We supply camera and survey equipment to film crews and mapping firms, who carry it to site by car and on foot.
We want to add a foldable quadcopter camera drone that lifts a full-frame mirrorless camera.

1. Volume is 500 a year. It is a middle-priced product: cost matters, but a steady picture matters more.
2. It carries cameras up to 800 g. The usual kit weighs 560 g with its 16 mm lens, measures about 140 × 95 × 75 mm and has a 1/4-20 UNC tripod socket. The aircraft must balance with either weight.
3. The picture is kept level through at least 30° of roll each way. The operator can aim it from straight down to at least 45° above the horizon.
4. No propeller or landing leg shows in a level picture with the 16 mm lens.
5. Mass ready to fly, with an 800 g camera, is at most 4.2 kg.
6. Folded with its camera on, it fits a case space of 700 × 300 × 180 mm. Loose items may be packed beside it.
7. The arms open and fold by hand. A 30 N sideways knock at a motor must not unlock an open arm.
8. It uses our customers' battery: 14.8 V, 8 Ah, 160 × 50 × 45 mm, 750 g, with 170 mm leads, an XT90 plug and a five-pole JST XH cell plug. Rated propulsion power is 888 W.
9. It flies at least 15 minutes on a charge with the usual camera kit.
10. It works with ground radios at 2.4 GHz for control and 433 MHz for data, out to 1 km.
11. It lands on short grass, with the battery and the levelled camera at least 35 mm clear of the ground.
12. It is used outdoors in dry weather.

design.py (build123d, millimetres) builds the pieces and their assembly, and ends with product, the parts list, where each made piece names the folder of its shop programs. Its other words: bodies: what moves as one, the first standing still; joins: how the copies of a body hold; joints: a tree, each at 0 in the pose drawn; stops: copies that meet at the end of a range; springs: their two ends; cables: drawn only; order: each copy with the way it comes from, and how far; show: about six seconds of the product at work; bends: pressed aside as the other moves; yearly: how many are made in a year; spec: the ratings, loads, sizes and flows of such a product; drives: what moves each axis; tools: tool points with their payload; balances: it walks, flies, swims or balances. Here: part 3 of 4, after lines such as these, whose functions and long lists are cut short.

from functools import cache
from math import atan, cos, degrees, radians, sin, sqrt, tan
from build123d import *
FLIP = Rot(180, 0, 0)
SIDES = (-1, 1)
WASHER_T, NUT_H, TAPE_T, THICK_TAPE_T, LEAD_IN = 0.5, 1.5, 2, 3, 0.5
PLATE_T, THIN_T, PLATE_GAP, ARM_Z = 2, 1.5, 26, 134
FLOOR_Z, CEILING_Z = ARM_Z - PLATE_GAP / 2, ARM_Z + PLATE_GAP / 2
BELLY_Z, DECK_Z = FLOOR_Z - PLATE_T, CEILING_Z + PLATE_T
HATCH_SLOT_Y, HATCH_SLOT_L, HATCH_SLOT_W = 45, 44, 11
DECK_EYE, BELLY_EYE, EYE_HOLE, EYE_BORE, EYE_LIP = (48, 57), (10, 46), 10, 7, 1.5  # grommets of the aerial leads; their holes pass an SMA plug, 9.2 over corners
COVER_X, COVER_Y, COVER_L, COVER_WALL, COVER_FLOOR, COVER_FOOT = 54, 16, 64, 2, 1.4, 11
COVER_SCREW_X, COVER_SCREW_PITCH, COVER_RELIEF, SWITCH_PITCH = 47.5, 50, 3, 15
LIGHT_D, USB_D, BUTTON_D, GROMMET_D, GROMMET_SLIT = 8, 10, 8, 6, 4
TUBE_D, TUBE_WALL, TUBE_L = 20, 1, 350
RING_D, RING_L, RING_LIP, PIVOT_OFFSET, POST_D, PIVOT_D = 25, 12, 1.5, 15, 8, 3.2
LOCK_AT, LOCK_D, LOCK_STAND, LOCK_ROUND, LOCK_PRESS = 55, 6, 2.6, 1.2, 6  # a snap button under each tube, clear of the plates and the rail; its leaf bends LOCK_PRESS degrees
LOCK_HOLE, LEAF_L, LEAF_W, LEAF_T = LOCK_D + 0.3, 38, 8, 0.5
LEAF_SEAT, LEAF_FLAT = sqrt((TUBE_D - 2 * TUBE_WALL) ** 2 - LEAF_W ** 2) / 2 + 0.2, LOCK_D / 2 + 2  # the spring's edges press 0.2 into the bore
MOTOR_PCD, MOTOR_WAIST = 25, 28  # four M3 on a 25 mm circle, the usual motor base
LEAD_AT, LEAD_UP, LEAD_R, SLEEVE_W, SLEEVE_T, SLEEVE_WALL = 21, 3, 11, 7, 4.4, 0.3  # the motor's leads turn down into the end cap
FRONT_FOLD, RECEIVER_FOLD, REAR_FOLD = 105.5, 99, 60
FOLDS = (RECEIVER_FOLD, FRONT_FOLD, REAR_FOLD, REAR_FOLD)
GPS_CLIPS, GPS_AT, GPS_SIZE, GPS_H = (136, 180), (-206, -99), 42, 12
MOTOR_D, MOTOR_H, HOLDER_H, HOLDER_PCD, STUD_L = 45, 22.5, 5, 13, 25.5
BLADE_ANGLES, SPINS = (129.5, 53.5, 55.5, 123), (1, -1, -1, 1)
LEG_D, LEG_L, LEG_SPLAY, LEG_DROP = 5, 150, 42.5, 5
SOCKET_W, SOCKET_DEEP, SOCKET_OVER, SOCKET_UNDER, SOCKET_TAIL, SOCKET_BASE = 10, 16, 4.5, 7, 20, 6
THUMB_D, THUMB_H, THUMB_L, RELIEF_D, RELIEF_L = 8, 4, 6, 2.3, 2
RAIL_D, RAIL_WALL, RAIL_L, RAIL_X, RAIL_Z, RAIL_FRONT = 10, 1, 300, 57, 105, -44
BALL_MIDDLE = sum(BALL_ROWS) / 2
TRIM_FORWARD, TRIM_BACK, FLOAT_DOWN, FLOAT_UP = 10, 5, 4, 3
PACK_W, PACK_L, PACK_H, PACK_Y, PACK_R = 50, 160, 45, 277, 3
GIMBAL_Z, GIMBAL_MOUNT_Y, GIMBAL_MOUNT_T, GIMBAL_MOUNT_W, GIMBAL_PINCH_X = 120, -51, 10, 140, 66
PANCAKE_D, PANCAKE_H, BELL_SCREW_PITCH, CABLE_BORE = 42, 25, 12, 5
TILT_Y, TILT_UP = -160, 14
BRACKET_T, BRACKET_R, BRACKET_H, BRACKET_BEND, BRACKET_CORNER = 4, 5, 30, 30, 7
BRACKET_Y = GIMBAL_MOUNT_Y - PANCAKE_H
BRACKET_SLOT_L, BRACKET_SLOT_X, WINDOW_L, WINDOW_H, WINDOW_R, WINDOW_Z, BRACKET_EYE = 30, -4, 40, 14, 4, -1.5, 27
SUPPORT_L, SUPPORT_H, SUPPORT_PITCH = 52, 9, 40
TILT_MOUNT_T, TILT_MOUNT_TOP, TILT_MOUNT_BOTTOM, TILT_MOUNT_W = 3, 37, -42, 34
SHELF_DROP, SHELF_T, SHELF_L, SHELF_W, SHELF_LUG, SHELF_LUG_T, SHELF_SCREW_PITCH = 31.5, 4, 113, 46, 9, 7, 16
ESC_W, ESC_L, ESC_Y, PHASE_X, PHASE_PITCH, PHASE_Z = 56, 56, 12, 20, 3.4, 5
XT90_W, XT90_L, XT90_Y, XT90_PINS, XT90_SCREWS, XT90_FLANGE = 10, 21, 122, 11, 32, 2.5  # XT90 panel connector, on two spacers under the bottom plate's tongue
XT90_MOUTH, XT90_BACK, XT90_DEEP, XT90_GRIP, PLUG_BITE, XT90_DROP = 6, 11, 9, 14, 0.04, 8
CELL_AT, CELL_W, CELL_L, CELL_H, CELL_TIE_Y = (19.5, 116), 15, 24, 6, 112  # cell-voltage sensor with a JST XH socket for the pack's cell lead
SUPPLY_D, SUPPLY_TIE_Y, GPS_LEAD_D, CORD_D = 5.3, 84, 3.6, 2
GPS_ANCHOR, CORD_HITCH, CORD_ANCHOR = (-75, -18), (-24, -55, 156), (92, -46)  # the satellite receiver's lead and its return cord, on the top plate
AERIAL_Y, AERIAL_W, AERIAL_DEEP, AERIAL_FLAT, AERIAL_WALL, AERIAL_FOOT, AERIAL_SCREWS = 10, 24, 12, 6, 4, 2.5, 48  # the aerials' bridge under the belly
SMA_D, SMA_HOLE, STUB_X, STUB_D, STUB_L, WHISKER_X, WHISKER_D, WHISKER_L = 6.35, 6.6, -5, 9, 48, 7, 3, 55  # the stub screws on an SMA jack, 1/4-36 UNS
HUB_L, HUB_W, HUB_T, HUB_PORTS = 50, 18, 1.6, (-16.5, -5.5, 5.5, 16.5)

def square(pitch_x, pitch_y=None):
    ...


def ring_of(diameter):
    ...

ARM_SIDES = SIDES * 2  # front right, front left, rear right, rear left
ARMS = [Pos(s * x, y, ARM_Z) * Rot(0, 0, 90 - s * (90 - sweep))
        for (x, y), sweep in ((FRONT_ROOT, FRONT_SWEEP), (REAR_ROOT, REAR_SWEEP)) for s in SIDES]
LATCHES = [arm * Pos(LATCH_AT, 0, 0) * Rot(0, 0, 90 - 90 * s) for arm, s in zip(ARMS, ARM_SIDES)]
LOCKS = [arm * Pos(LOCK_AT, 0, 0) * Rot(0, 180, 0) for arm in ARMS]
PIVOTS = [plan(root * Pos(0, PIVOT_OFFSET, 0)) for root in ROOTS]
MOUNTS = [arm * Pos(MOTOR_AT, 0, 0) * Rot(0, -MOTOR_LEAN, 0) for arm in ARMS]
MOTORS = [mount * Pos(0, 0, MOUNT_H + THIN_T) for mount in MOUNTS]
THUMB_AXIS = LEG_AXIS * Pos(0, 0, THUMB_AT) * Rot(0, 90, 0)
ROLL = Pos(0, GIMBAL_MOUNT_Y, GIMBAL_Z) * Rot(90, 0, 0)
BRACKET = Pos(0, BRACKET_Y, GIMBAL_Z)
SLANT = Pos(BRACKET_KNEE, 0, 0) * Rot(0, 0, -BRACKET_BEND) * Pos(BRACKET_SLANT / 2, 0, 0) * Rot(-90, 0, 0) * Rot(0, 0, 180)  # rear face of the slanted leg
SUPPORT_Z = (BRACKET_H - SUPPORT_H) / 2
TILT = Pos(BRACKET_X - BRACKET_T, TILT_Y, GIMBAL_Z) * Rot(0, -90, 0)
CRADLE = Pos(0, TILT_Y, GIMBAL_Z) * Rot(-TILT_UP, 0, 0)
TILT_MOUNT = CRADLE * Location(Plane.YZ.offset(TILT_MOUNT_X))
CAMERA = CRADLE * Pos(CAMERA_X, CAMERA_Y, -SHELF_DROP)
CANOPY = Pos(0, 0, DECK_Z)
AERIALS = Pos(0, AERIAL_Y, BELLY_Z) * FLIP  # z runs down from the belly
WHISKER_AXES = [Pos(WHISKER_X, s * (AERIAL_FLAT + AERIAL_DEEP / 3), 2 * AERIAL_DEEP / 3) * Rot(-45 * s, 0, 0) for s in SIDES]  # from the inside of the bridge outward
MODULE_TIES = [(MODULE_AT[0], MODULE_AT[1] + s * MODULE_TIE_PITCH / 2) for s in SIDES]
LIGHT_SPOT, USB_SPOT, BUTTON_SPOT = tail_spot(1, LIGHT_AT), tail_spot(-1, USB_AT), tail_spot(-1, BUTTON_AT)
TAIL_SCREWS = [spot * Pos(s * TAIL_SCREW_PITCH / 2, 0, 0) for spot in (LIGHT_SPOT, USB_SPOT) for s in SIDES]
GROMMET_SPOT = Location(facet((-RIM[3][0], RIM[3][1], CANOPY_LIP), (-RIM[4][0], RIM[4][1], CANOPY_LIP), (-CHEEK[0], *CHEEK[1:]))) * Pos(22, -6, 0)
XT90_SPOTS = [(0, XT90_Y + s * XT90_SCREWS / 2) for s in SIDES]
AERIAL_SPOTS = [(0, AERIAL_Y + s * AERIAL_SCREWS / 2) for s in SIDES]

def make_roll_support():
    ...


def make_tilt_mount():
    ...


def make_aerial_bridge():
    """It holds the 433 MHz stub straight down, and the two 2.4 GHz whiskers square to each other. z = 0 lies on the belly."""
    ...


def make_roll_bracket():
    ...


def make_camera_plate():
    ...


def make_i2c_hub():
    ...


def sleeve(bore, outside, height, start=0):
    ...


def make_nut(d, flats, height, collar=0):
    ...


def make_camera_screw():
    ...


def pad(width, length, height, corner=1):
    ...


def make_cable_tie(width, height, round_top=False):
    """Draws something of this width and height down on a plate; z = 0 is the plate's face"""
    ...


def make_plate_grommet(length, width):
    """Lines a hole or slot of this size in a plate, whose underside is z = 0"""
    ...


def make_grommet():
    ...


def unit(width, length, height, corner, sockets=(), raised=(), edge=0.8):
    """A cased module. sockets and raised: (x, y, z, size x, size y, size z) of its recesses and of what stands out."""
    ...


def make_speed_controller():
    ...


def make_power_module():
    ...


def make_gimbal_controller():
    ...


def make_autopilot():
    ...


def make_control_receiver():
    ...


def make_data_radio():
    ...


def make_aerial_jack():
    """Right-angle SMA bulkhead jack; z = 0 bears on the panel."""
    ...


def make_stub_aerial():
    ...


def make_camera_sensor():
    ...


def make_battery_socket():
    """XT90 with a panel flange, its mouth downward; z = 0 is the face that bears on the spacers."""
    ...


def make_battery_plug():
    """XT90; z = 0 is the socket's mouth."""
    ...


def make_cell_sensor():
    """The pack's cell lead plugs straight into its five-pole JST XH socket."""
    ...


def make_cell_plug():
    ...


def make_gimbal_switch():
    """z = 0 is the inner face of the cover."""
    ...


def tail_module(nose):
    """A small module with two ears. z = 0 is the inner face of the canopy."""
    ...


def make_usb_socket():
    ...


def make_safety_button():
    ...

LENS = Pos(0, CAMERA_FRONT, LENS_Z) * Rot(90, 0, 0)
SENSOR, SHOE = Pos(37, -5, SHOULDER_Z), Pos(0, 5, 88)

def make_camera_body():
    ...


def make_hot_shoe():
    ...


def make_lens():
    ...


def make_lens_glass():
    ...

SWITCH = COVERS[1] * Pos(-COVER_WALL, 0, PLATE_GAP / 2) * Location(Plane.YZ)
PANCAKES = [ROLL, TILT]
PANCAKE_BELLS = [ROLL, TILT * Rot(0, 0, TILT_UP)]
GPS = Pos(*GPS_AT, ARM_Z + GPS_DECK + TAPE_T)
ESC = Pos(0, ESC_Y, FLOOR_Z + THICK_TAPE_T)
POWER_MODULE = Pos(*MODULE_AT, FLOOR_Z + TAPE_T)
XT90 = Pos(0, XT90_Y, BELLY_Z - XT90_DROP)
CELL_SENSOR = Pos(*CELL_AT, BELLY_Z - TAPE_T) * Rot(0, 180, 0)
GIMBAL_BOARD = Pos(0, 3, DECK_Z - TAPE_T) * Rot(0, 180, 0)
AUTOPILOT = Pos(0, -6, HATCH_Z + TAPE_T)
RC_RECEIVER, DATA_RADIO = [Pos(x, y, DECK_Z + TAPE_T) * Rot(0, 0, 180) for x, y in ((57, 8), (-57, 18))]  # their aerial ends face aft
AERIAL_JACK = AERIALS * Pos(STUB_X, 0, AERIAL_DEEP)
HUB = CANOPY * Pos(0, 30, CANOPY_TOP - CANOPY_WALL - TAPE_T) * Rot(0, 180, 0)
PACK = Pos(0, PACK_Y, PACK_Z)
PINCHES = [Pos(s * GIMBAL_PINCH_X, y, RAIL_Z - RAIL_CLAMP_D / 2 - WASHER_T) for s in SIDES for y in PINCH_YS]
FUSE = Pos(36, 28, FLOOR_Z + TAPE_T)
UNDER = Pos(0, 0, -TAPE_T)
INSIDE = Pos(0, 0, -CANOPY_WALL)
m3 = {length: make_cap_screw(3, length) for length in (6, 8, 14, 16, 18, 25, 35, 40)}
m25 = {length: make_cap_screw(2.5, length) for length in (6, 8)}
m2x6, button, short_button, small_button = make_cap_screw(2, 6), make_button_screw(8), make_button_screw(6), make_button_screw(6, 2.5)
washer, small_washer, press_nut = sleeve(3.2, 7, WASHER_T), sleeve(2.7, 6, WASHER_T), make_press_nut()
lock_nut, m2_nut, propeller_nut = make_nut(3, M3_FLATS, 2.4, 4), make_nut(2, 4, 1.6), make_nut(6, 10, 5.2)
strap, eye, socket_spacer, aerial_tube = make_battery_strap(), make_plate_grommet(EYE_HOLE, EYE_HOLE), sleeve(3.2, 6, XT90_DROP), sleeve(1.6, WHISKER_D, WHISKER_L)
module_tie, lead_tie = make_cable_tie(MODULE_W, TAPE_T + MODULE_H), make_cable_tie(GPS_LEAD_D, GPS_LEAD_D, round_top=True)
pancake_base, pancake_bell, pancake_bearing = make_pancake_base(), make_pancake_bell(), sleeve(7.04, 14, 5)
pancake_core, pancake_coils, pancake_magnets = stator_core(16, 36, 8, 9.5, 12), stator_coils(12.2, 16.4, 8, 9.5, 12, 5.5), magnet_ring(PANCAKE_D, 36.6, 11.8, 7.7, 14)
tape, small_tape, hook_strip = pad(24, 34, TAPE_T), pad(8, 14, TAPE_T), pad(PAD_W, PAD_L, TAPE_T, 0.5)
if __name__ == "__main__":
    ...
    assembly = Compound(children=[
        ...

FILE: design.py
        *[place * FLIP * m3[16] for place in PINCHES],  # Pinch screw
        *[place * washer for place in PINCHES],  # Pinch washer
        *[place * pancake_base for place in PANCAKES],  # Gimbal motor base
        *[place * pancake_core for place in PANCAKES],  # Gimbal motor stator
        *[place * pancake_coils for place in PANCAKES],  # Gimbal motor windings
        *[place * Pos(0, 0, z) * pancake_bearing for place in PANCAKES for z in (1, 14)],  # Gimbal motor bearing
        *[place * pancake_bell for place in PANCAKE_BELLS],  # Gimbal motor bell
        *[place * pancake_magnets for place in PANCAKE_BELLS],  # Gimbal motor magnet ring
        *[ROLL * Pos(*spot, -GIMBAL_MOUNT_T) * FLIP * m3[16] for spot in ring_of(MOTOR_PCD)],  # Roll motor screw
        BRACKET * make_roll_bracket(),  # Roll bracket-1
        *[ROLL * Pos(*spot, PANCAKE_H + BRACKET_T + WASHER_T) * m25[8] for spot in square(BELL_SCREW_PITCH)],  # Bell screw
        *[ROLL * Pos(*spot, PANCAKE_H + BRACKET_T) * small_washer for spot in square(BELL_SCREW_PITCH)],  # Bell washer
        BRACKET * SLANT * Pos(0, SUPPORT_Z, 0) * make_roll_support(),  # Roll support-1
        *[BRACKET * SLANT * Pos(s * SUPPORT_PITCH / 2, SUPPORT_Z, PLATE_T) * small_button for s in SIDES],  # Support screw
        *[TILT * Pos(*spot, -BRACKET_T) * FLIP * m3[8] for spot in ring_of(MOTOR_PCD)],  # Tilt motor screw
        TILT_MOUNT * make_tilt_mount(),  # Tilt mount-1
        *[TILT_MOUNT * Pos(*spot, -WASHER_T) * FLIP * m25[8] for spot in square(BELL_SCREW_PITCH)],  # Bell screw
        *[TILT_MOUNT * Pos(*spot, -WASHER_T) * small_washer for spot in square(BELL_SCREW_PITCH)],  # Bell washer
        CRADLE * Pos(0, 0, -SHELF_DROP) * make_camera_plate(),  # Camera plate-1
        *[TILT_MOUNT * Pos(s * SHELF_SCREW_PITCH / 2, -SHELF_DROP - SHELF_LUG_T / 2, TILT_MOUNT_T) * m3[8] for s in SIDES],  # Shelf screw
        CAMERA * make_camera_body(),  # Camera body-1
        CAMERA * SHOE * make_hot_shoe(),  # Camera shoe-1
        CAMERA * LENS * sleeve(46, 62.5, 3, 3),  # Camera mount ring-1
        CAMERA * LENS * make_lens(),  # Camera lens-1
        CAMERA * LENS * make_lens_glass(),  # Camera glass-1
        CAMERA * Pos(0, 0, -SHELF_T) * FLIP * make_camera_screw(),  # Camera screw-1
        CAMERA * SENSOR * Pos(1.5, 0, TAPE_T) * make_camera_sensor(),  # Camera sensor-1
        ESC * make_speed_controller(),  # Speed controller-1
        Pos(0, AERIAL_Y, FLOOR_Z) * pad(48, 40, THICK_TAPE_T),  # Thick tape-1
        POWER_MODULE * make_power_module(),  # Power module-1
        *[Pos(*spot, FLOOR_Z) * module_tie for spot in MODULE_TIES],  # Module tie
        Pos(0, SUPPLY_TIE_Y, CEILING_Z) * FLIP * make_cable_tie(SUPPLY_D, 2 * SUPPLY_D, round_top=True),  # Supply tie-1
        XT90 * make_battery_socket(),  # Battery socket-1
        *[Pos(*spot, BELLY_Z - XT90_DROP) * socket_spacer for spot in XT90_SPOTS],  # Socket spacer
        *[Pos(*spot, BELLY_Z - XT90_DROP - XT90_FLANGE) * FLIP * m3[14] for spot in XT90_SPOTS],  # Flange screw
        *[Pos(*spot, FLOOR_Z) * press_nut for spot in XT90_SPOTS + AERIAL_SPOTS],  # Press nut
        XT90 * Pos(0, 0, -XT90_MOUTH) * make_battery_plug(),  # Battery plug-1
        CELL_SENSOR * make_cell_sensor(),  # Cell sensor-1
        CELL_SENSOR * Pos(0, CELL_L / 2 + 2, 0) * make_cell_plug(),  # Cell plug-1
        Pos(CELL_AT[0], CELL_TIE_Y, BELLY_Z) * FLIP * make_cable_tie(CELL_W, TAPE_T + CELL_H),  # Sensor tie-1
        *[Pos(*spot, DECK_Z) * Rot(0, 0, turn) * lead_tie for spot, turn in ((GPS_ANCHOR, 0), (CORD_ANCHOR, 90))],  # Lead tie
        *[Pos(*spot, z) * eye for spot, z in ((BELLY_EYE, BELLY_Z), (DECK_EYE, CEILING_Z))],  # Plate grommet
        Pos(0, HATCH_SLOT_Y, DECK_Z) * make_plate_grommet(HATCH_SLOT_L, HATCH_SLOT_W),  # Hatch grommet-1
        AERIALS * make_aerial_bridge(),  # Aerial bridge-1
        *[Pos(*spot, BELLY_Z - AERIAL_FOOT) * FLIP * short_button for spot in AERIAL_SPOTS],  # Bridge screw
        *[AERIALS * axis * aerial_tube for axis in WHISKER_AXES],  # Aerial tube
        AERIAL_JACK * make_aerial_jack(),  # Aerial jack-1
        AERIAL_JACK * Pos(0, 0, AERIAL_FOOT) * make_nut(SMA_D, 8, 2),  # Jack nut-1
        AERIAL_JACK * Pos(0, 0, AERIAL_FOOT + 2) * make_stub_aerial(),  # Stub aerial-1
        FUSE * unit(8, 20, 8, 2),  # Gimbal fuse-1
        SWITCH * make_gimbal_switch(),  # Gimbal switch-1
        *[SWITCH * Pos(s * SWITCH_PITCH / 2, 0, COVER_WALL) * m2x6 for s in SIDES],  # Switch screw
        GIMBAL_BOARD * make_gimbal_controller(),  # Gimbal controller-1
        AUTOPILOT * make_autopilot(),  # Autopilot-1
        RC_RECEIVER * make_control_receiver(),  # Control receiver-1
        DATA_RADIO * make_data_radio(),  # Data radio-1
        HUB * make_i2c_hub(),  # I2C hub-1
        *[place * UNDER * tape for place in (GPS, GIMBAL_BOARD, AUTOPILOT, RC_RECEIVER, DATA_RADIO)],  # Tape
        *[place * UNDER * small_tape for place in (POWER_MODULE, CELL_SENSOR, HUB, CAMERA * SENSOR * Pos(0, 0, TAPE_T), FUSE)],  # Small tape
        CANOPY * LIGHT_SPOT * INSIDE * tail_module(LIGHT_D),  # Status light-1
        CANOPY * USB_SPOT * INSIDE * make_usb_socket(),  # USB socket-1
        *[CANOPY * spot * m2x6 for spot in TAIL_SCREWS],  # Tail screw
        *[CANOPY * spot * INSIDE * Pos(0, 0, -2) * FLIP * m2_nut for spot in TAIL_SCREWS],  # Tail nut
        CANOPY * BUTTON_SPOT * make_safety_button(),  # Safety button-1
        CANOPY * BUTTON_SPOT * INSIDE * FLIP * make_nut(BUTTON_D, 10, 2),  # Button nut-1
        CANOPY * GROMMET_SPOT * make_grommet(),  # Grommet-1
    ])


# ---------------------------------------------------------------- the product
def made(name, material, finish):
    return {name: {"folder": name.lower().replace(" ", "_"), "material": material, "finish": finish}}

def bought(name, what, material, finish, grams, threads=(), **more):
    return {name: {"bought": what, "material": material, "finish": finish, "grams": grams, **({"threads": list(threads)} if threads else {}), **more}}


def standard(what, *names, finish="blackened steel"):
    return {name: {"bought": what, "finish": finish} for name in names}


def thread(d, pitch, spots, start, end, male=False, left=False):
    return [{"male": male, "d": d, "pitch": pitch, "from": [x, y, start], "to": [x, y, end], **({"left": True} if left else {})} for x, y in spots]


LAMINATE, CARBON = "phenolic laminate", "carbon fibre"
WEAVE, RED, ANODISED, BLACK = "#2b2b2e plastic", "#e8392f plastic", "#d2252b anodised", "#161618 plastic"
ALLOY = "aluminium 6061-T6"
MOTOR = "brushless outrunner motor 4008, 600 KV, 14.8 V, 15 A, 222 W, 22 A peak, shaft 4"
PANCAKE = "brushless gimbal motor 3608, 14 poles, hollow shaft, 14.8 V, 1 A"
SNAP = "tube snap button 6 mm, single, with its V spring, for 20 x 1 tube, 10 N"
CAMERA_KIT = "full-frame mirrorless camera with 16 mm lens"  # the payload; it runs on a cell of its own
ORIGIN = [(0, 0)]

pieces = {}
for entry in [
    *[made(name, LAMINATE, WEAVE) for name in ("Bottom plate", "Top plate", "Hatch", "Motor top plate", "Motor bottom plate", "Motor spacer", "Receiver plate",
                                             "Lower damper plate", "Upper damper plate", "Battery tray", "Roll support", "Tilt mount", "Arm tube")],
    *[made(name, CARBON, WEAVE) for name in ("Pack plate", "Rail tube")],  # they carry the pack, and would sag too far in phenolic laminate
    *[made(name, "ABS", RED) for name in ("Canopy", "Clamp half", "Inner mount", "Outer mount", "Receiver clip", "End cap", "Leg clip")],
    *[made(name, "ABS", BLACK) for name in ("Side cover", "Aerial bridge")],
    *[made(name, "stainless steel 304", "blackened steel") for name in ("Left strike", "Right strike")],
    *[made(name, ALLOY, ANODISED) for name in ("Leg socket", "Thumb screw", "Damper spacer", "Rail clamp", "Tray clamp", "Gimbal mount", "Camera plate")],
    made("Roll bracket", "aluminium 5052-H32", ANODISED),
    made("I2C hub", "FR4", "green"),
    standard("ISO4762 M3x6", "Motor screw"),
    standard("ISO4762 M3x14", "Flange screw"),
    standard("ISO4762 M3x8", "Canopy screw", "Lower spacer screw"),
    standard("ISO4762 M3x8", "Shelf screw", "Tilt motor screw", finish="stainless steel"),
    standard("ISO4762 M3x16", "Pinch screw", "Roll motor screw", finish="stainless steel"),
    standard("ISO4762 M3x18", "Rail screw", finish="stainless steel"),
    standard("ISO4762 M3x25", "Tray screw", finish="stainless steel"),
    standard("ISO4762 M3x35", "Pivot screw", "Post screw", finish="stainless steel"),
    standard("ISO4762 M3x40", "Clamp screw", finish="stainless steel"),
    standard("ISO4762 M2.5x6", "Holder screw"),
    standard("ISO7380 M2.5x6", "Support screw"),
    standard("ISO4762 M2.5x8", "Bell screw", finish="stainless steel"),
    standard("ISO4762 M2x6", "Switch screw", "Tail screw"),
    standard("ISO7380 M3x6", "Socket screw", "Bridge screw"),
    standard("ISO7380 M3x8", "Cover screw", "Stop screw", "Upper spacer screw", finish="stainless steel"),
    standard("ISO7089 M3", "Pivot washer", "Pinch washer", finish="stainless steel"),
    standard("ISO7089 M2.5", "Bell washer", finish="stainless steel"),
    standard("ISO10511 M3", "Lock nut", "Stop nut", finish="stainless steel"),
    standard("ISO4032 M2", "Tail nut", finish="stainless steel"),
    bought("Press nut", "knurled broaching nut M3 for laminates, 4.2 hole", "stainless steel", "stainless steel", 0.3, thread(3, 0.5, ORIGIN, NUT_H, -1.4)),
    bought("Snap spring", SNAP, "spring steel", "zinc steel", 2.6, flexible=True),
    bought("Snap button", SNAP, "steel", "zinc steel", 1),
    bought("Spring pin", "slotted spring pin ISO 8752 3 x 6", "spring steel", "blackened steel", 0.2),
    bought("Buffer", "self-adhesive silicone bumper 8 x 6 x 2, 50 Shore A", "silicone", "black rubber", 0.1),
    bought("Parking pad", "self-adhesive neoprene sponge pad 24 x 12 x 5", "foam", "dark grey foam", 0.3),
    bought("Motor base", MOTOR, "aluminium", ANODISED, 16, thread(3, 0.5, ring_of(MOTOR_PCD), 0, 4.5)),
    bought("Motor stator", MOTOR, "electrical steel", "dark grey steel", 28),
    bought("Motor windings", MOTOR, "copper", "copper", 20),
    bought("Motor bearing", MOTOR, "bearing steel", "steel", 1),
    bought("Motor bell", MOTOR, "aluminium", ANODISED, 11, thread(2.5, 0.45, ring_of(HOLDER_PCD), MOTOR_H, 18)),
    bought("Motor magnet ring", MOTOR, "steel and neodymium", "blackened steel", 22),
    bought("Motor shaft", MOTOR, "steel", "steel", 2.5),
    bought("Motor circlip", MOTOR, "spring steel", "blackened steel", 0.1),
    *[bought(f"{hand}-hand holder", f"propeller holder M6, {hand.lower()}-hand thread", "aluminium", "black anodised", 5,
             thread(6, 1, ORIGIN, HOLDER_H + STUD_L, HOLDER_H + 4, male=True, left=hand == "Left")) for hand in ("Right", "Left")],
    bought("Propeller washer", "propeller cone washer 6 x 17", "aluminium", "black anodised", 1.5),
    *[bought(f"{hand}-hand nut", f"propeller nut M6, {hand.lower()}-hand thread", "aluminium", "black anodised", 1,
             thread(6, 1, ORIGIN, 0, 5.2, left=hand == "Left")) for hand in ("Right", "Left")],
    bought("Anticlockwise propeller", "carbon propeller 14 x 4.8 inch, anticlockwise", "carbon fibre", "#3d3d40 plastic", 19),
    bought("Clockwise propeller", "carbon propeller 14 x 4.8 inch, clockwise", "carbon fibre", "#3d3d40 plastic", 19),
    bought("Motor sleeve", "heat-shrink sleeve 6 x 33", "rubber", "black rubber", 0.3),
    bought("Gimbal motor base", PANCAKE, "aluminium", ANODISED, 20, thread(3, 0.5, ring_of(MOTOR_PCD), 0, 5)),
    bought("Gimbal motor stator", PANCAKE, "electrical steel", "dark grey steel", 21),
    bought("Gimbal motor windings", PANCAKE, "copper", "copper", 12),
    bought("Gimbal motor bearing", PANCAKE, "bearing steel", "steel", 2.5),
    bought("Gimbal motor bell", PANCAKE, "aluminium", ANODISED, 12, thread(2.5, 0.45, square(BELL_SCREW_PITCH), PANCAKE_H, 20.2)),
    bought("Gimbal motor magnet ring", PANCAKE, "steel and neodymium", "blackened steel", 22),
    bought("Leg", "pultruded carbon rod 5 x 150", "carbon fibre", WEAVE, 4.6),
    bought("Foot", "rubber end cap for 5 mm rod", "rubber", "black rubber", 1.2),
    bought("Damper ball", "silicone gimbal damper ball 16 mm, 4 N/mm, for 8 mm holes", "silicone", "black rubber", 2.5),
    bought("Grommet", "split rubber grommet for a 6 mm hole, 6 x 4, 2 mm panel", "rubber", "black rubber", 0.2),
    bought("Plate grommet", "split rubber grommet for a 10 mm hole, 10 x 7, 2 mm panel", "rubber", "black rubber", 0.4),
    bought("Hatch grommet", "oblong rubber grommet for a 44 x 11 slot, 2 mm panel", "rubber", "black rubber", 1.5),
    bought("Cable bush", "rubber grommet bush for a 9 mm hole, 4 mm panel", "rubber", "black rubber", 0.2),
    bought("Long bush", "rubber grommet bush for a 9 mm hole, 10 mm panel", "rubber", "black rubber", 0.5),
    bought("Saddle tape", "double-sided foam tape pad 30 x 8 x 4", "foam", "dark grey foam", 0.3),
    bought("Hook strip", "self-adhesive hook-and-loop strip 10 x 55", "fabric", "#111114 fabric", 0.6),
    bought("Battery strap", "hook-and-loop battery strap 20 x 250", "fabric", "#111114 fabric", 6, flexible=True),
    bought("Tape", "double-sided foam tape pad 24 x 34 x 2", "foam", "dark grey foam", 0.6),
    bought("Small tape", "double-sided foam tape pad 8 x 14 x 2", "foam", "dark grey foam", 0.1),
    bought("Thick tape", "double-sided foam tape pad 48 x 40 x 3", "foam", "dark grey foam", 2),
    bought("Battery pack", "lithium polymer battery pack 4S, 14.8 V, 8000 mAh, 40C, with 170 mm leads", "lithium polymer", "#24262c plastic", 750),
    *[bought(f"{name} tie", "cable tie 2.5 x 100, 80 N", "PA6", BLACK, 0.2, flexible=True) for name in ("Module", "Supply", "Sensor", "Lead")],
    bought("Socket spacer", "aluminium round spacer M3 x 8, plain, outside 6", "aluminium", "aluminium", 0.4),
    bought("Gimbal fuse", "in-line fuse 3 A, 32 V, in its holder", "PA6", BLACK, 2),
    bought("Battery socket", "XT90 panel connector 90 A, 120 A peak, aircraft side", "PA6", "yellow plastic", 10),
    bought("Battery plug", "XT90 connector 90 A, 120 A peak, pack side", "PA6", "yellow plastic", 8),
    bought("Cell sensor", "cell-voltage sensor module for a 4S pack, JST XH input, isolated 5 V serial output", "FR4", BLACK, 4),
    bought("Cell plug", "JST XH connector, 5 poles, pack side", "PA6", "white plastic", 0.5),
    bought("Speed controller", "four-channel brushless speed controller 4 x 25 A, 14.8 V, with 5.25 V 3 A regulator", "aluminium", "aluminium", 112),
    bought("Power module", "power module 14.8 V, 120 A shunt, 5.3 V 2.25 A output", "FR4", BLACK, 25),
    bought("Gimbal controller", "32-bit two-axis brushless gimbal controller board, 14.8 V, 1.5 A a motor", "FR4", "#1f4f9a plastic", 22),
    bought("Gimbal switch", "panel slide switch 30 V 3 A", "steel", "steel", 2, thread(2, 0.4, [(s * SWITCH_PITCH / 2, 0) for s in SIDES], 0, -1.5)),
    bought("Autopilot", "autopilot module with gyroscopes, accelerometers and barometer, 5 V", "ABS", BLACK, 38),
    bought("Control receiver", "2.4 GHz radio control receiver with a telemetry input and two 250 mm coaxial aerials, 5 V", "ABS", "dark grey plastic", 17),
    bought("Data radio", "433 MHz telemetry radio module, 5 V", "ABS", "dark grey plastic", 24),
    bought("Aerial jack", "right-angle SMA bulkhead jack on a 300 mm RG178 lead", "brass", "brass", 6, thread(SMA_D, 0.7, ORIGIN, 1, AERIAL_FOOT + 7, male=True)),
    bought("Jack nut", "SMA panel nut 1/4-36", "brass", "brass", 0.4, thread(SMA_D, 0.7, ORIGIN, 0, 2)),
    bought("Stub aerial", "433 MHz helical stub aerial, SMA, 48 long", "TPE", BLACK, 6, thread(SMA_D, 0.7, ORIGIN, 0, 5.5)),
    bought("Aerial tube", "aerial guide tube 3 x 55", "PA6", BLACK, 0.3),
    bought("Satellite receiver", "GPS receiver module with compass, 5 V, its lead moulded into a strain-relief boot", "ABS", "#2f2f31 plastic", 26),
    bought("Camera sensor", "inertial sensor module for gimbal, 5 V", "ABS", "#f0502a plastic", 5),
    bought("Status light", "RGB status LED module, I2C, 5 V, 0.2 W", "PC", "white plastic", 3),
    bought("USB socket", "micro-B USB panel socket", "ABS", BLACK, 4),
    bought("Safety button", "safety push button switch, 5 V, M8", "ABS", RED, 3, thread(BUTTON_D, 0.75, ORIGIN, 0, -8, male=True)),
    bought("Button nut", "panel nut M8 x 0.75", "brass", "nickel", 0.6, thread(BUTTON_D, 0.75, ORIGIN, 0, 2)),
    bought("Camera body", CAMERA_KIT, "magnesium", "#232326 paint", 480, thread(6.35, 1.27, ORIGIN, 0, 6)),
    bought("Camera shoe", CAMERA_KIT, "steel", "stainless steel", 3),
    bought("Camera mount ring", CAMERA_KIT, "aluminium", "#c8622a anodised", 6),
    bought("Camera lens", CAMERA_KIT, "aluminium", BLACK, 65),
    bought("Camera glass", CAMERA_KIT, "glass", "#1a2230 glass", 1),
    bought("Camera screw", "knurled tripod screw 1/4-20 UNC", "steel", "blackened steel", 9, thread(6.35, 1.27, ORIGIN, -2, -SHELF_T - 4.5, male=True)),
]:
    pieces.update(entry)
pieces["Leg clip"]["flexible"] = pieces["End cap"]["flexible"] = True  # their jaws and fingers are springs
pieces["Thumb screw"]["threads"] = thread(3, 0.5, ORIGIN, -RELIEF_L, -THUMB_L, male=True)
pieces["Leg socket"]["threads"] = [{"male": False, "d": 3, "pitch": 0.5, "from": list((THUMB_AXIS * Pos(0, 0, SOCKET_UNDER)).position), "to": list((THUMB_AXIS * Pos(0, 0, LEG_D / 2)).position)}]


def copies(name, *numbers):
    return [f"{name}-{n}" for n in numbers]


def batch(name, k, count, first=1):
    """The k-th set of count copies."""
    return copies(name, *range(first + k * count, first + (k + 1) * count))


def point(place, *spot):
    return [round(v, 3) for v in (place * Pos(*spot)).position]


def way(place, *direction):
    return [round(v, 5) for v in ((place * Pos(*direction)).position - place.position).normalized()]


NAMES = ("front right", "front left", "rear right", "rear left")
STRIKES = ("Right strike-1", "Left strike-1", "Right strike-2", "Left strike-2")
PROPELLERS = ("Anticlockwise propeller-1", "Clockwise propeller-1", "Clockwise propeller-2", "Anticlockwise propeller-2")
STUDS, NUTS = [(f"Right-hand {part}-1", f"Left-hand {part}-1", f"Left-hand {part}-2", f"Right-hand {part}-2") for part in ("holder", "nut")]  # drag tightens each nut
UP, DOWN, AHEAD, ASTERN = [0, 0, 1], [0, 0, -1], [0, -1, 0], [0, 1, 0]
WORLD = Location()


def stator(k):
    return [f"Motor {part}-{k + 1}" for part in ("base", "stator", "windings")] + batch("Motor bearing", k, 2)


def rotor(k):
    return [f"Motor {part}-{k + 1}" for part in ("bell", "magnet ring", "shaft", "circlip")]


def pancake_stator(k):
    return [f"Gimbal motor {part}-{k + 1}" for part in ("base", "stator", "windings")] + batch("Gimbal motor bearing", k, 2)


def pancake_rotor(k):
    return [f"Gimbal motor {part}-{k + 1}" for part in ("bell", "magnet ring")]


CAMERA_PARTS = [f"Camera {part}-1" for part in ("body", "shoe", "mount ring", "lens", "glass")]
RECEIVER_PARTS = ["Receiver plate-1", "Satellite receiver-1", "Tape-1", "Saddle tape-1", *copies("Receiver clip", 1, 2), *copies("Post screw", 5, 6), *copies("Lock nut", 5, 6)]

bodies = {"frame": ["Bottom plate-1"]}
for k, name in enumerate(NAMES):
    bodies[f"{name} arm"] = [
        *[f"{part}-{k + 1}" for part in ("Arm tube", "Inner mount", "Snap spring", "End cap", "Motor sleeve", "Motor top plate", "Motor bottom plate")],
        *stator(k), *batch("Motor spacer", k, 2), *copies("Pivot washer", k + 1, k + 5),
        *batch("Clamp half", k, 4), *batch("Clamp screw", k, 4), *batch("Motor screw", k, 4), *batch("Press nut", k, 4, 15), *(RECEIVER_PARTS if k == 0 else [])]
    bodies[f"{name} lock"] = [f"Snap button-{k + 1}"]
    bodies[f"{name} rotor"] = [*rotor(k), PROPELLERS[k], *batch("Holder screw", k, 4), STUDS[k], f"Propeller washer-{k + 1}", NUTS[k]]
bodies["carrier"] = [*copies("Upper damper plate", 1, 2), *batch("Rail clamp", 0, 4), *batch("Rail screw", 0, 4), *batch("Press nut", 0, 4, 31)]
bodies["rail"] = [*copies("Rail tube", 1, 2), "Gimbal mount-1", *pancake_stator(0), *batch("Roll motor screw", 0, 4), *batch("Pinch washer", 0, 4), *batch("Pinch screw", 0, 4), "Long bush-1",
                  *batch("Tray clamp", 0, 4), *batch("Tray screw", 0, 4), "Battery tray-1", *batch("Hook strip", 0, 6), "Leg clip-1",
                  "Pack plate-1", *batch("Lock nut", 0, 4, 7), "Battery pack-1", *copies("Battery strap", 1, 2)]
bodies["roll arm"] = ["Roll bracket-1", *pancake_rotor(0), *batch("Bell screw", 0, 4), *batch("Bell washer", 0, 4), "Roll support-1", *copies("Support screw", 1, 2),
                      *pancake_stator(1), *batch("Tilt motor screw", 0, 4), *copies("Cable bush", 1, 2)]
bodies["cradle"] = ["Tilt mount-1", *pancake_rotor(1), *batch("Bell screw", 1, 4), *batch("Bell washer", 1, 4), "Camera plate-1", *copies("Shelf screw", 1, 2),
                    *CAMERA_PARTS, "Camera screw-1", "Camera sensor-1", "Small tape-4"]

joins = [
    *[[nut, "Bottom plate-1", "press"] for nut in batch("Press nut", 0, 4)],  # each nut's knurl bites into its hole, and its screw pulls it further in; drawn plain
    *[[nut, "Top plate-1", "press"] for nut in batch("Press nut", 0, 10, 5)],
    *[[nut, f"Motor bottom plate-{k + 1}", "press"] for k in range(4) for nut in batch("Press nut", k, 4, 15)],
    *[[nut, f"Upper damper plate-{k + 1}", "press"] for k in range(2) for nut in batch("Press nut", k, 2, 31)],
    *[[part, "Bottom plate-1", "press"] for part in batch("Press nut", 0, 4, 35) + batch("Spring pin", 0, 4)],
    *[[f"Buffer-{n}", f"Outer mount-{n}", "glue"] for n in range(1, 5)],
    *[[f"Pivot screw-{n}", f"Press nut-{n + 4}", "glue"] for n in range(1, 5)],  # threadlocker, which keeps the pivot's setting; every other cap screw in metal has it too
    *[[f"Inner mount-{n}", f"Arm tube-{n}", "glue"] for n in range(1, 5)],
    *[[washer, f"Inner mount-{n}", "glue"] for n in range(1, 5) for washer in copies("Pivot washer", n, n + 4)],  # captive, so that the screw can go in last
    *[[f"Snap spring-{n}", f"Arm tube-{n}", "snap"] for n in range(1, 5)],
    *[[pad, plate, "glue"] for k, plate in enumerate(("Bottom plate-1", "Top plate-1")) for pad in batch("Parking pad", k, 2)],
    *[[f"End cap-{n}", f"Arm tube-{n}", "press"] for n in range(1, 5)],
    *[[clip, "Arm tube-1", "clamp"] for clip in copies("Receiver clip", 1, 2)],
    *[[f"Foot-{n}", f"Leg-{n}", "press"] for n in range(1, 4)],
    *[[ball, f"Lower damper plate-{k + 1}", "snap"] for k in range(2) for ball in batch("Damper ball", k, 4)],  # their other necks are snapped into the floating plates
    *[[clamp, f"Rail tube-{k + 1}", "clamp"] for k in range(2) for clamp in [*batch("Tray clamp", k, 2), "Gimbal mount-1"]],
    *[[strip, "Battery tray-1", "glue"] for strip in copies("Hook strip", 1, 2)],
    *[[strip, "Pack plate-1", "glue"] for strip in batch("Hook strip", 0, 4, 3)],
    *[[strap, held, "tie"] for strap in copies("Battery strap", 1, 2) for held in ("Battery pack-1", "Pack plate-1")],  # the straps bear the pack; the hook strips keep it from sliding
    ["Battery plug-1", "Battery socket-1", "press"], ["Cell plug-1", "Cell sensor-1", "press"],  # each holds by its sprung contacts and is pulled by hand
    ["Leg clip-1", "Rail tube-2", "clamp"], ["Grommet-1", "Canopy-1", "snap"], ["Long bush-1", "Gimbal mount-1", "press"],
    *[[bush, "Roll bracket-1", "press"] for bush in copies("Cable bush", 1, 2)],
    *[[tie, held, "tie"] for tie in copies("Module tie", 1, 2) for held in ("Power module-1", "Bottom plate-1")],
    *[["Sensor tie-1", held, "tie"] for held in ("Cell sensor-1", "Bottom plate-1")],
    *[[tie, "Top plate-1", "tie"] for tie in ("Supply tie-1", *copies("Lead tie", 1, 2))],
    ["Plate grommet-1", "Bottom plate-1", "snap"], ["Plate grommet-2", "Top plate-1", "snap"], ["Hatch grommet-1", "Hatch-1", "snap"],
    *[[tube, "Aerial bridge-1", "glue"] for tube in copies("Aerial tube", 1, 2)],
    *[[tape, side, "glue"] for tape, *pair in (
        ("Tape-1", "Satellite receiver-1", "Receiver plate-1"), ("Tape-2", "Gimbal controller-1", "Hatch-1"), ("Tape-3", "Autopilot-1", "Hatch-1"),
        ("Tape-4", "Control receiver-1", "Top plate-1"), ("Tape-5", "Data radio-1", "Top plate-1"), ("Thick tape-1", "Speed controller-1", "Bottom plate-1"),
        ("Small tape-1", "Power module-1", "Bottom plate-1"), ("Small tape-2", "Cell sensor-1", "Bottom plate-1"), ("Small tape-3", "I2C hub-1", "Canopy-1"),
        ("Small tape-4", "Camera sensor-1", "Camera body-1"), ("Small tape-5", "Gimbal fuse-1", "Bottom plate-1"),
        ("Saddle tape-1", "Receiver plate-1", "Arm tube-1")) for side in pair],
]

# An arm locks by itself as it is opened. Its buffer then presses the button on the strike with about 1.3 N m, more than flight asks, so the arm has no play.
# A knock of 30 N at the motor puts 175 N on the button's flank, which bears on the whole thickness of the steel.
# The arm folds with its button pressed flush from below and its propeller turned in line, the rear arms first.
# The parking pads grip the folded front arms, and these fence the rear ones in.
IN_LINE = [round((arm.orientation.Z - angle + 90) % 180 - 90, 1) * spin for arm, angle, spin in zip(ARMS, BLADE_ANGLES, SPINS)]
joints = []
for k, name in enumerate(NAMES):
    first = {f"{name} rotor": IN_LINE[k], f"{name} lock": LOCK_PRESS}
    first |= {f"{NAMES[k + 2]} rotor": IN_LINE[k + 2], f"{NAMES[k + 2]} fold": REAR_FOLD} if k < 2 else {}
    joints += [{"name": f"{name} fold", "type": "hinge", "on": "frame", "moves": f"{name} arm", "at": [*PIVOTS[k], ARM_Z], "axis": [0, 0, ARM_SIDES[k]],
                "range": [0, FOLDS[k]], "after": first, "holds_by": [f"Snap button-{k + 1}", STRIKES[k]]},
               {"name": f"{name} lock", "type": "hinge", "on": f"{name} arm", "moves": f"{name} lock", "at": point(LOCKS[k], LEAF_FLAT + 3 - LEAF_L, 0, LEAF_SEAT), "axis": way(LOCKS[k], 0, 1, 0),
                "range": [0, LOCK_PRESS], "flexes": f"Snap spring-{k + 1}"},
               {"name": f"{name} rotor", "type": "hinge", "on": f"{name} arm", "moves": f"{name} rotor", "at": point(MOTORS[k], 0, 0, 10), "axis": way(MOTORS[k], 0, 0, SPINS[k])}]
joints += [
    {"name": "rail float", "type": "slide", "on": "frame", "moves": "carrier", "at": [0, BALL_MIDDLE, RAIL_Z], "axis": UP, "range": [-FLOAT_DOWN, FLOAT_UP]},  # the balls also let it sway and nod
    {"name": "rail trim", "type": "slide", "on": "carrier", "moves": "rail", "at": [RAIL_X, 0, RAIL_Z], "axis": AHEAD, "range": [-TRIM_BACK, TRIM_FORWARD],
     "holds_by": ["Rail clamp-3", "Rail tube-2"]},  # all four rail clamps hold it; the coarse trim is the pack's place on its plate
    {"name": "roll", "type": "hinge", "on": "rail", "moves": "roll arm", "at": point(ROLL, 0, 0, 10), "axis": AHEAD, "range": [-35, 35]},  # the controller's limit
    {"name": "tilt", "type": "hinge", "on": "roll arm", "moves": "cradle", "at": point(TILT, 0, 0, 10), "axis": [1, 0, 0], "range": [TILT_UP - 90, TILT_UP + 90]},
]


def via(body, place, spot, direction):
    return [body, point(place, *spot), way(place, *direction)]


def on(body, *stations):
    """Stations of x, y, z and heading."""
    return [via(body, WORLD, s[:3], s[3:]) for s in stations]


def cable(name, d, colour, *runs):
    return {"name": name, "d": d, "finish": f"{colour} rubber", "through": [station for run in runs for station in run]}


def phase(k, n):
    """The three wires pass the snap spring on the pivot's side. In front they lie in a loop of 120 mm, of which the fold leaves 45 spare; a rear arm's fold gives wire back."""
    arm, s, fore, across, up = f"{NAMES[k]} arm", ARM_SIDES[k], -1 if k < 2 else 1, 2.1 * n, 2.4 * n
    way_in = [(34, -40, 139, -1, 0, 0.2), (24.5, -30, 140, 0, 1, -0.1), (35, -21, 135, 1, 0, -0.4), (45, -31, 128, 0, -1, -0.2), (34, -42, 127, -1, 0, 0)] if k < 2 else [(15 + n, 61, 132, 0, -1, -0.2)]
    return cable(f"{NAMES[k]} phase {n + 2}", 2, "black", [via(arm, MOTORS[k], (x, across, LEAD_UP), (1, 0, 0)) for x in (16, LEAD_AT)],
                 [via(arm, MOTORS[k] * Pos(LEAD_AT, across, LEAD_UP - LEAD_R) * Rot(0, turn, 0), (0, 0, LEAD_R), (1, 0, 0)) for turn in (60, 120, 180)],
                 [via(arm, ARMS[k], (x, -fore * s * (LEAF_W / 2 + 2), up), (-1, 0, 0)) for x in (LOCK_AT + LEAF_L, -RING_L / 2)],
                 on("frame", *[(s * x, y, z + up, s * u, v, w) for x, y, z, u, v, w in way_in],
                    (s * (PHASE_X + n * PHASE_PITCH), ESC_Y + fore * (ESC_L / 2 + 2), FLOOR_Z + THICK_TAPE_T + PHASE_Z, 0, -fore, 0)))


def port(x, y):
    return [via("frame", AUTOPILOT, (x, y, 13), DOWN)]


def tail(spot, depth):
    return [via("frame", CANOPY * spot, (0, 0, -depth), DOWN)]


def hub(n, direction=UP):
    return [via("frame", HUB, (HUB_PORTS[n], 0, HUB_T), direction)]


def to_board(x):
    return [via("frame", GIMBAL_BOARD, (-x, 22, 3.6), AHEAD)]


def from_receiver():
    """Through the grommet, across the nose to the cord's hitch, and back in a bight to its tie. The compass lead lies in the same sleeve."""
    arm = f"{NAMES[0]} arm"
    return [via(arm, GPS, (GPS_SIZE / 2 + 2, 6, 4.5), (1, 0.3, 0)), *on(arm, (-150, -77, 153, 1, 0.6, 0)), *[via("frame", CANOPY * GROMMET_SPOT, (0, 0, z), DOWN) for z in (2, -4)],
            *on("frame", (-74, -48, 156, 1, -0.2, 0), (*CORD_HITCH, 1, 0, 0), (-10, -52, 164, 0.5, 0.4, 1), (-18, -40, 184, -1, 0.4, 0.4), (-58, -38, 164, -1, 0.4, -0.8),
                (*GPS_ANCHOR, DECK_Z + GPS_LEAD_D / 2, *ASTERN))]


def through_plates(along, across):
    """One of four leads that run side by side from the deck's grommet down through the belly's."""
    (x, y), (u, v) = BELLY_EYE, DECK_EYE
    riser, reach = Pos(x, y) * Rot(0, 0, degrees(atan((v - y) / (u - x)))), sqrt((u - x) ** 2 + (v - y) ** 2)
    stations = [(reach, DECK_Z + EYE_LIP, 0), (reach, 146, 0), (reach - 8, 138, 90), (8, 138, 90), (0, 130, 0), (0, BELLY_Z - EYE_LIP, 0)]
    return [via("frame", riser * Pos(run, 0, z) * Rot(0, lean, 0), (along, across, 0), DOWN) for run, z, lean in stations]


def whisker(k):
    return [via("frame", AERIALS * WHISKER_AXES[k], (0, 0, z), UP) for z in (0, WHISKER_L - 2)]


def through_gimbal(s):
    """From the gimbal board, round a loop under it that gives slack for hatch, trim and float, through the roll shaft and along the bracket."""
    loop = [(13, -29, 143, 1, -0.2, -0.2), (25, -20, 140, 0.2, 1, 0), (21, -2, 141, -0.9, 1, 0), (8, 1, 139, -1, -0.5, -0.2), (2, -8, 137, -0.1, -1, -0.2), (2, -17, 134, 0, -1, -0.5)]
    return [*on("frame", (5 * s, -19, 143.4, *AHEAD), *[(s * x, y, z, s * u, v, w) for x, y, z, u, v, w in loop]), *on("rail", (1.1 * s, GIMBAL_MOUNT_Y + GIMBAL_MOUNT_T + 2, GIMBAL_Z, *AHEAD)),
            *on("roll arm", (1.1 * s, BRACKET_Y - BRACKET_T, GIMBAL_Z, *AHEAD)), *along_bracket(-1.1 * s)]


def along_bracket(up):
    return on("roll arm", (12, -90, GIMBAL_Z + up, 1, -0.1, 0), (48, -98, GIMBAL_Z - 1 + up, 1, -0.55, 0))


# Supply rails
#   14.8 V, 64 A at full throttle and 93 A at the motors' peak: pack, XT90 plug (the main switch), power module, speed controller; 10 AWG pairs.
#     Socket, wires and module are all fast to the frame. Only the pack's own 170 mm leads cross from the rail, in free bows.
#     Each rotor: one 25 A channel and three 18 AWG phases through its tube, 15 A at full throttle, 22 A peak; sensorless, no brake.
#     The flight pack has no fuse yet, so a short can mean a fire: the plus wire needs one right behind the socket before release.
#     It has no cut-off, which would drop the aircraft; it is charged off the aircraft, and both its plugs part under the tail.
#     The power module reports volts and amps, and the autopilot lands at low voltage.
#     The cell taps end in the cell sensor's socket, outside the body; only its isolated 5 V data lead goes on to the control receiver.
#   14.8 V, 3 A: speed controller's input, 3 A fuse, gimbal switch, gimbal controller.
#     Roll and tilt motors: one 1.5 A driver each and a three-core lead. Camera sensor: its I2C input, by a four-core lead.
#     The last two leads are threaded through the hollow shafts with their crimped contacts bare; the plug housings are clipped on afterwards.
#   5.3 V, 2.25 A: power module to the autopilot, which feeds both radios, the satellite receiver and the hub; the hub serves compass and status light.
#   5.25 V, 3 A: speed controller's regulator to the autopilot's output rail, in the throttle lead.
#   The safety button goes to the autopilot's switch input and cuts all four throttle outputs.
# The satellite receiver's lead slides in its grommet. The fold draws out 67 mm against an elastic cord, which draws them in again as the arm opens,
# and keeps the open span taut and clear of the propeller: 105 mm free, 116 fitted (3 N), 183 folded (7 N). A tie spares the autopilot's plug.
# Every lead to the hatch's two boards has a service loop, and is plugged with the hatch held 45 mm up; those of the canopy likewise, at 100 mm.
# Phases and supply wires are single cores. Each lead is a sleeved bundle of two to six cores with its return, drawn as one and without its plug
cables = [
    *[phase(k, n) for k in range(4) for n in (-1, 0, 1)],
    cable("pack plus", SUPPLY_D, "red", [via("rail", PACK, (15, -PACK_L / 2, 17), AHEAD)], on("rail", (47, 153, 64, 0.6, -1, -0.1)), on("frame", (41, 109, 60, -1, -0.6, 0), (11, 112, 66, -1, 1, 0.6)),
          [via("frame", XT90, (0, XT90_PINS / 2, -XT90_MOUTH - XT90_GRIP), UP)]),
    cable("pack minus", SUPPLY_D, "black", [via("rail", PACK, (-15, -PACK_L / 2, 17), AHEAD)], on("rail", (-48, 153, 64, -0.8, -1, -0.1)), on("frame", (-44, 107, 60, 1, -0.7, 0), (-12, 108, 69, 1, 0.8, 0.7)),
          [via("frame", XT90, (0, -XT90_PINS / 2, -XT90_MOUTH - XT90_GRIP), UP)]),
    cable("supply plus", SUPPLY_D, "red", [via("frame", XT90, (0, XT90_PINS / 2, XT90_BACK), (0, -0.2, 1))],
          on("frame", (0, 109, 140, 0, -1, 0.2), (0, SUPPLY_TIE_Y, CEILING_Z - SUPPLY_D / 2, *AHEAD), (-10, 56, 142, -1, -1, -0.2), (-25, 45, 140, -1, -0.7, -0.1), (-37.5, 24.5, 136.5, 0, -1, -0.2))),
    cable("supply minus", SUPPLY_D, "black", [via("frame", XT90, (0, -XT90_PINS / 2, XT90_BACK), (0, -0.3, 1))],
          on("frame", (0, 102, 136, 0, -1, 0.3), (0, SUPPLY_TIE_Y, CEILING_Z - 1.5 * SUPPLY_D, *AHEAD), (-7, 55, 135, -1, -1, 0), (-18, 48, 135, -1, -0.4, -0.1), (-37.5, 24.5, 130, 0, -1, -0.2))),
    cable("controller plus", SUPPLY_D, "red", on("frame", (-37.5, -0.5, 136.5, 0.55, -0.8, 0.25), (-20, -11, 134.5, 0.9, -0.25, -0.45))),
    cable("controller minus", SUPPLY_D, "black", on("frame", (-37.5, -0.5, 128.5, 0.25, -1, 0), (-28, -12, 128.5, 0.9, -0.45, 0))),
    cable("pack cell lead", 1.6, "white", [via("rail", PACK, (-15, -PACK_L / 2, 37), AHEAD)], on("rail", (-30, 159, 82, 0.2, -1, -0.1), (-11, 145, 80, 1, 0.2, -0.1), (13, 169, 79, 1, 0.1, 0)),
          on("frame", (29, 152, 84, -0.1, -1, 0.5), (20, 140, 106, *UP)), [via("frame", CELL_SENSOR, (0, CELL_L / 2 + 4, CELL_H / 2), AHEAD)]),
    cable("cell data lead", 1.6, "white", on("frame", (64, -12, 159, *AHEAD), (72, -27, 158, 1, -0.2, -0.2), (82, -8, 154, -0.1, 1, -0.1), (73, 41, 157, -0.7, 1, 0.7), (54, 57, 163, -1, 0.3, -0.8)),
          through_plates(1, 1), on("frame", (12, 53, 107, 0.4, 1, -0.8), (18, 77, 111, 0.1, 1, 0.4)), [via("frame", CELL_SENSOR, (0, -CELL_L / 2, CELL_H / 2), ASTERN)]),
    cable("data aerial lead", 1.8, "brown", on("frame", (-57, 53, 157, *ASTERN), (-41, 70, 155, 1, 0.4, -0.2), (19, 67, 157, 1, -0.3, 0.7), (40, 60, 163, 1, -0.4, -0.6)),
          through_plates(-1, 1), on("frame", (0, 46, 105, -1, -0.1, -0.6), (-21, 34, 107, -0.6, -1, 0.3), (-20, 15, 110, 1, -1, 0.1)), [via("frame", AERIAL_JACK, (-4, 0, -4), (1, 0, 0))]),
    cable("front control aerial", 1.2, "grey", on("frame", (57, 31, 157, *ASTERN), (54, 48, 161, -0.4, 1, -0.1)),
          through_plates(1, -1), on("frame", (16, 40, 108, 0.8, -1, -0.5), (19, 22, 112, -0.4, -1, 0.6), (10, 9, 116, -0.6, -1, -0.2)), whisker(1)),
    cable("rear control aerial", 1.2, "grey", on("frame", (49, 31, 157, *ASTERN), (48, 48, 160, -0.1, 1, -0.2)),
          through_plates(-1, -1), on("frame", (13, 39, 107, 0.8, -1, -0.6), (22, 21, 109, 0.1, -1, 0.3), (13, 9, 115, -1, 0.3, 0)), whisker(0)),
    cable("gimbal plus", 1.6, "red", on("frame", (26.5, 39, 127, *ASTERN), (32, 44.5, 127, 1, 0, 0), (37.5, 38, 127, *AHEAD))),
    cable("gimbal fused plus", 1.6, "red", on("frame", (36, 18, 127, *AHEAD), (32, 0, 127, -0.6, -1, 0.9), (30, 6, 144, 0.5, 1, 0.1), (46, 13, 134, 1, 0, 0))),
    cable("gimbal switched plus", 1.6, "red", on("frame", (46, 19, 134, -1, 0, 0), (30, 14, 136, -1, -0.5, 0.1), (7, 11, 136, -0.8, 1, -0.1), (5, 18, 136, 0.1, 1, -0.1), (14, 26, 136, 1, 0.2, 0),
                                                 (31, 36, 138, 0, 1, 0.7), (23, 41, 145, -1, -0.3, 0.4)), to_board(16)),
    cable("gimbal minus", 1.6, "black", on("frame", (28, -4, 129, 1, 0, 0), (45, -11, 137, -0.1, -0.3, 1), (26, -4, 144, -1, 1, -0.5), (12, 7, 138, -1, 0.4, -0.2), (-5, 15, 137, -0.8, 1, -0.1),
                                           (-7, 31, 136, 0.3, 1, 0), (8, 41, 139, 1, -0.4, 0.4)), to_board(14)),
    cable("roll motor lead", 2, "black", [via("rail", ROLL, (0, PANCAKE_D / 2 - 0.5, 3.5), (0.8, 0.6, 0))], on("rail", (13, -53, 142, 1, 0.5, -0.2), (16, -31, 130, -0.2, 0.6, -1)),
          on("frame", (0, -26, 105, -1, -0.1, -0.1), (-16, -31, 116, -0.4, -0.3, 1), (-17, -31, 137, 0.3, 0.7, 1), (-15, -19, 143.4, *ASTERN))),
    cable("tilt motor lead", 2, "black", through_gimbal(1), on("roll arm", (72, -120, 112, 0.5, -1, 0.4), (79.5, -140.5, GIMBAL_Z, *AHEAD))),
    cable("camera sensor lead", 2, "black", through_gimbal(-1),
          on("roll arm", (69, -120, 123, 0.6, -1, -0.3), (85, TILT_Y + BRACKET_EYE, GIMBAL_Z, 1, 0, 0), (94, -146.5, GIMBAL_Z, *AHEAD), (86, TILT_Y, GIMBAL_Z, -1, 0, 0)),
          [via("cradle", CRADLE, *s) for s in (((55, 0, 0), (-1, 0, 0)), ((48, -1, 8), (0.1, -0.2, 1)), ((52.5, -2, 32), UP), ((44, -2, 40.5), (-1, 0, 0)))]),
    cable("gimbal sleeve", 5, "black", along_bracket(0)),
    cable("throttle lead", 2.5, "white", on("frame", (2, 38.5, 129, *ASTERN), (2, 49, 136, 0.1, 0.4, 1), (4, 46, 152, 0.2, -0.2, 0.9), (3, 47, 178, -0.9, 0.5, 1), (-13, 53, 179, -0.9, 0.3, -0.8),
                                            (-17, 51, 166, 0.3, -0.6, -1), (-6, 31, 161, *AHEAD))),
    cable("autopilot supply", 2.5, "red", on("frame", (-34.5, 12, 137.5, 1, 0, 0), (-17, 16, 136, 0.9, 0.7, -0.1), (-8, 40, 142, 0, 1, 0.9), (-9, 46, 151, -0.1, 0.7, 1), (-19, 57, 171, -1, 0.3, 0.6),
                                             (-49, 42, 180, -0.2, -1, 0.4), (-27, 17, 187, 1, -0.6, -0.4)), port(-16, 12)),
    cable("tilt command", 1.6, "orange", on("frame", (57, -12, 159, *AHEAD), (46, -37, 160, -1, -0.3, 0), (27, -12, 158, 0.3, 1, 0), (34, 30, 167, -0.2, 1, 0.2), (20, 49, 162, -0.9, 0.2, -1),
                                            (10, 46, 150, -0.7, -0.7, -1)), to_board(5)),
    cable("receiver lead", 1.6, "white", on("frame", (50, -12, 159, *AHEAD), (42, -28, 158, -1, -0.3, 0.1), (30, -8, 167, 0.2, 1, 0.6), (36, 30, 180, 0.1, 1, -0.3), (26, 51, 168, -1, 0.1, -0.6), (12, 31, 161, *AHEAD))),
    cable("data radio lead", 2, "black", on("frame", (-57, -5, 157, *AHEAD), (-57, -24, 161, 0.3, -1, 0.5), (-41, -32, 173, 1, 0.6, 0.6), (-38, -5, 174, -0.2, 1, 0), (-30, 14, 183, 1, 0, 0.5),
                                            (-16, 1, 181, 0.2, -1, -0.8)), port(-16, 0)),
    cable("satellite receiver lead", GPS_LEAD_D, "black", from_receiver(), on("frame", (-77, 8, 157, 0.1, 1, 0.5), (-63, 24, 174, 1, -0.1, 0.9), (-43, 6, 186, 0.7, -1, 0.3), (-26, -13, 184, 1, -0.7, -0.7)), port(-16, -12)),
    cable("elastic return cord", CORD_D, "white", on("frame", (*CORD_ANCHOR, DECK_Z + GPS_LEAD_D / 2, -1, -0.1, 0), (*CORD_HITCH, -1, -0.1, 0))),  # knotted at both ends
    cable("compass lead", 1.6, "black", from_receiver(), on("frame", (-77, 14, 152, -0.1, 1, 0.1), (-69, 54, 161, 1, 0.6, 0.8), (-55, 50, 175, 0.6, -1, 0.9), (-58, 11, 186, 0.5, -1, 0.1),
                                                            (-48, 1, 185, 1, -0.3, -0.3), (-32, 23, 176, 1, 1, 0.1), (-23, 29, 178, 1, 0.4, 0.6)), hub(3, DOWN)),
    cable("hub lead", 1.6, "black", hub(1), on("frame", (17, 22, 177, 1, -0.6, -0.2), (58, -8, 182, 0.3, -1, 0.1), (42, -38, 182, -1, -0.1, -0.1), (12, -12, 180, -0.6, 1, 0.1)), port(0, 12)),
    cable("status light lead", 1.6, "black", hub(0), on("frame", (18, 42, 174, 0.2, 1, -0.5), (29, 70, 161, 0.6, 1, -0.6)), [via("frame", CANOPY * LIGHT_SPOT, (0, 0, -10), UP)]),
    cable("USB lead", 2, "black", tail(USB_SPOT, 10), on("frame", (-26, 68, 160, 1, -0.2, 0.4), (20, 66, 166, 1, -0.5, 0.2), (36, 52, 171, 0.9, -1, 0.3), (38, -14, 173, -0.8, -1, 0.1), (22, -26, 176, -1, -0.2, 0.3), (3, -14, 178, -0.5, 1, -0.5)), port(0, 0)),
    cable("safety button lead", 1.6, "red", tail(BUTTON_SPOT, 11), on("frame", (1, 71, 155, 1, 0.1, 0.2), (50, 68, 160, 1, -0.6, 0.4), (66, 40, 170, 0.2, -1, 0.2), (60, 4, 175, -1, -1, 0.3), (30, 0, 180, -1, 0.4, -0.2)), port(16, 12)),
]


def put(names, direction, travel=30, **more):
    return {"put": [names] if isinstance(names, str) else list(names), "from": direction, "travel": travel, **more}


def start(*names):
    return {"put": list(names)}


def tied(*names):
    return {"put": list(names), "in_place": "tied"}


def group(name, *steps):
    return {"group": name, "steps": list(steps)}

def build_arm(k):
    n, up, down, out = k + 1, way(MOUNTS[k], *UP), way(MOUNTS[k], *DOWN), way(ARMS[k], 1, 0, 0)
    halves, spacers = batch("Clamp half", k, 4), batch("Motor spacer", k, 2)
    clips = [put(clip, out, 230) for clip in copies("Receiver clip", 1, 2)]
    receiver = [put("Saddle tape-1", UP), put("Receiver plate-1", UP), put(copies("Post screw", 5, 6), UP, 45), put(copies("Lock nut", 5, 6), DOWN),
                put("Tape-1", UP), put("Satellite receiver-1", UP)]
    return [
        group(f"motor {n}", start(f"Motor top plate-{n}"), put(batch("Clamp screw", k, 4), up, 45), put(stator(k) + rotor(k), up), put(batch("Motor screw", k, 4), down, 50),
              put(STUDS[k], up), put(batch("Holder screw", k, 4), up, 40), put(spacers[1], down, 45), put(halves[::2], down, 45)),
        group(f"motor foot {n}", start(f"Motor bottom plate-{n}"), put(batch("Press nut", k, 4, 15), down)),
        group(f"latch {n}", start(f"Outer mount-{n}"), put(f"Buffer-{n}", way(LATCHES[k], 0, 1, 0))),
        group(f"arm {n}", start(f"Arm tube-{n}"), *(clips if k == 0 else []), put(f"End cap-{n}", out),
              {"put": [f"Snap spring-{n}", f"Snap button-{n}"], "path": [[0, 0, LOCK_STAND + TUBE_WALL + 0.3], [-100 * v for v in out]]},
              put(f"Inner mount-{n}", way(ARMS[k], -1, 0, 0)), put(f"Pivot washer-{n}", DOWN), put(f"Pivot washer-{n + 4}", UP),
              put(f"@latch {n}", way(LATCHES[k], 0, -1, 0)),
              put(f"@motor {n}", up, 45), put(halves[1::2], down), put(spacers[0], down), put(f"@motor foot {n}", down),
              {"put": [f"Motor sleeve-{n}"], "in_place": "threaded"}, *(receiver if k == 0 else [])),
    ]


def build_dampers(k):
    return group(f"dampers {k + 1}", start(f"Upper damper plate-{k + 1}"), put(batch("Press nut", k, 2, 31), UP), put(batch("Rail clamp", k, 2), DOWN),
                 put(batch("Rail screw", k, 2), DOWN), put(batch("Damper ball", k, 4), DOWN), put(f"Lower damper plate-{k + 1}", DOWN))


def outward(spot, sign=1):
    return way(CANOPY * spot, 0, 0, sign)


EAST, WEST, CRADLE_UP, CRADLE_DOWN = [1, 0, 0], [-1, 0, 0], way(CRADLE, *UP), way(CRADLE, *DOWN)
order = [
    start("Bottom plate-1"), put(batch("Press nut", 0, 4), DOWN), put(batch("Leg socket", 0, 3), DOWN), put(batch("Socket screw", 0, 6), UP),
    put(batch("Press nut", 0, 4, 35), UP), put(batch("Spring pin", 0, 4), UP),
    group("power socket", start("Battery socket-1"), put(copies("Flange screw", 1, 2), DOWN), put(copies("Socket spacer", 1, 2), UP)),
    put("@power socket", DOWN), put("Small tape-2", DOWN), put("Cell sensor-1", DOWN), tied("Sensor tie-1"),
    put(batch("Damper spacer", 0, 8), DOWN), put(batch("Upper spacer screw", 0, 8), UP),
    group("switch cover", start("Side cover-2"), put("Gimbal switch-1", WEST), put(copies("Switch screw", 1, 2), EAST)),
    put("Side cover-1", UP), put("@switch cover", UP), put(batch("Cover screw", 0, 4), DOWN), put(batch("Lock nut", 0, 4), UP),
    put(copies("Stop screw", 1, 2), DOWN), put(copies("Stop nut", 1, 2), UP),
    put(["Thick tape-1", *copies("Small tape", 1, 5), *copies("Parking pad", 1, 2)], UP), put(["Speed controller-1", "Power module-1", "Gimbal fuse-1"], UP), tied(*copies("Module tie", 1, 2)),
    put(STRIKES, UP),
    *[step for k in range(4) for step in (*build_arm(k), put(f"@arm {k + 1}", UP, 45))],  # each outer mount goes on its pin
    group("deck", start("Top plate-1"), put(batch("Press nut", 1, 4), UP), put(batch("Press nut", 0, 6, 9), DOWN), put(copies("Parking pad", 3, 4), DOWN),
          tied("Supply tie-1", *copies("Lead tie", 1, 2))),  # the ties are threaded now and drawn tight on their leads later
    put("@deck", UP), put(batch("Post screw", 0, 4), UP, 45), put(batch("Pivot screw", 0, 4), DOWN, 45),
    build_dampers(0), build_dampers(1),
    group("tray", start("Battery tray-1"), put(batch("Tray clamp", 0, 4), DOWN), put(batch("Tray screw", 0, 4), UP), put(copies("Hook strip", 1, 2), UP),
          put("Pack plate-1", DOWN), put(batch("Lock nut", 0, 4, 7), DOWN), put(batch("Hook strip", 0, 4, 3), DOWN)),
    group("cradle", start("Tilt mount-1"), put("Camera plate-1", WEST), put(copies("Shelf screw", 1, 2), EAST), put(pancake_stator(1) + pancake_rotor(1), EAST),
          put(batch("Bell washer", 1, 4), WEST), put(batch("Bell screw", 1, 4), WEST)),
    group("bracket", start("Roll bracket-1"), put(copies("Cable bush", 1, 2), EAST), put("Roll support-1", way(SLANT, *UP)), put(copies("Support screw", 1, 2), way(SLANT, *UP))),
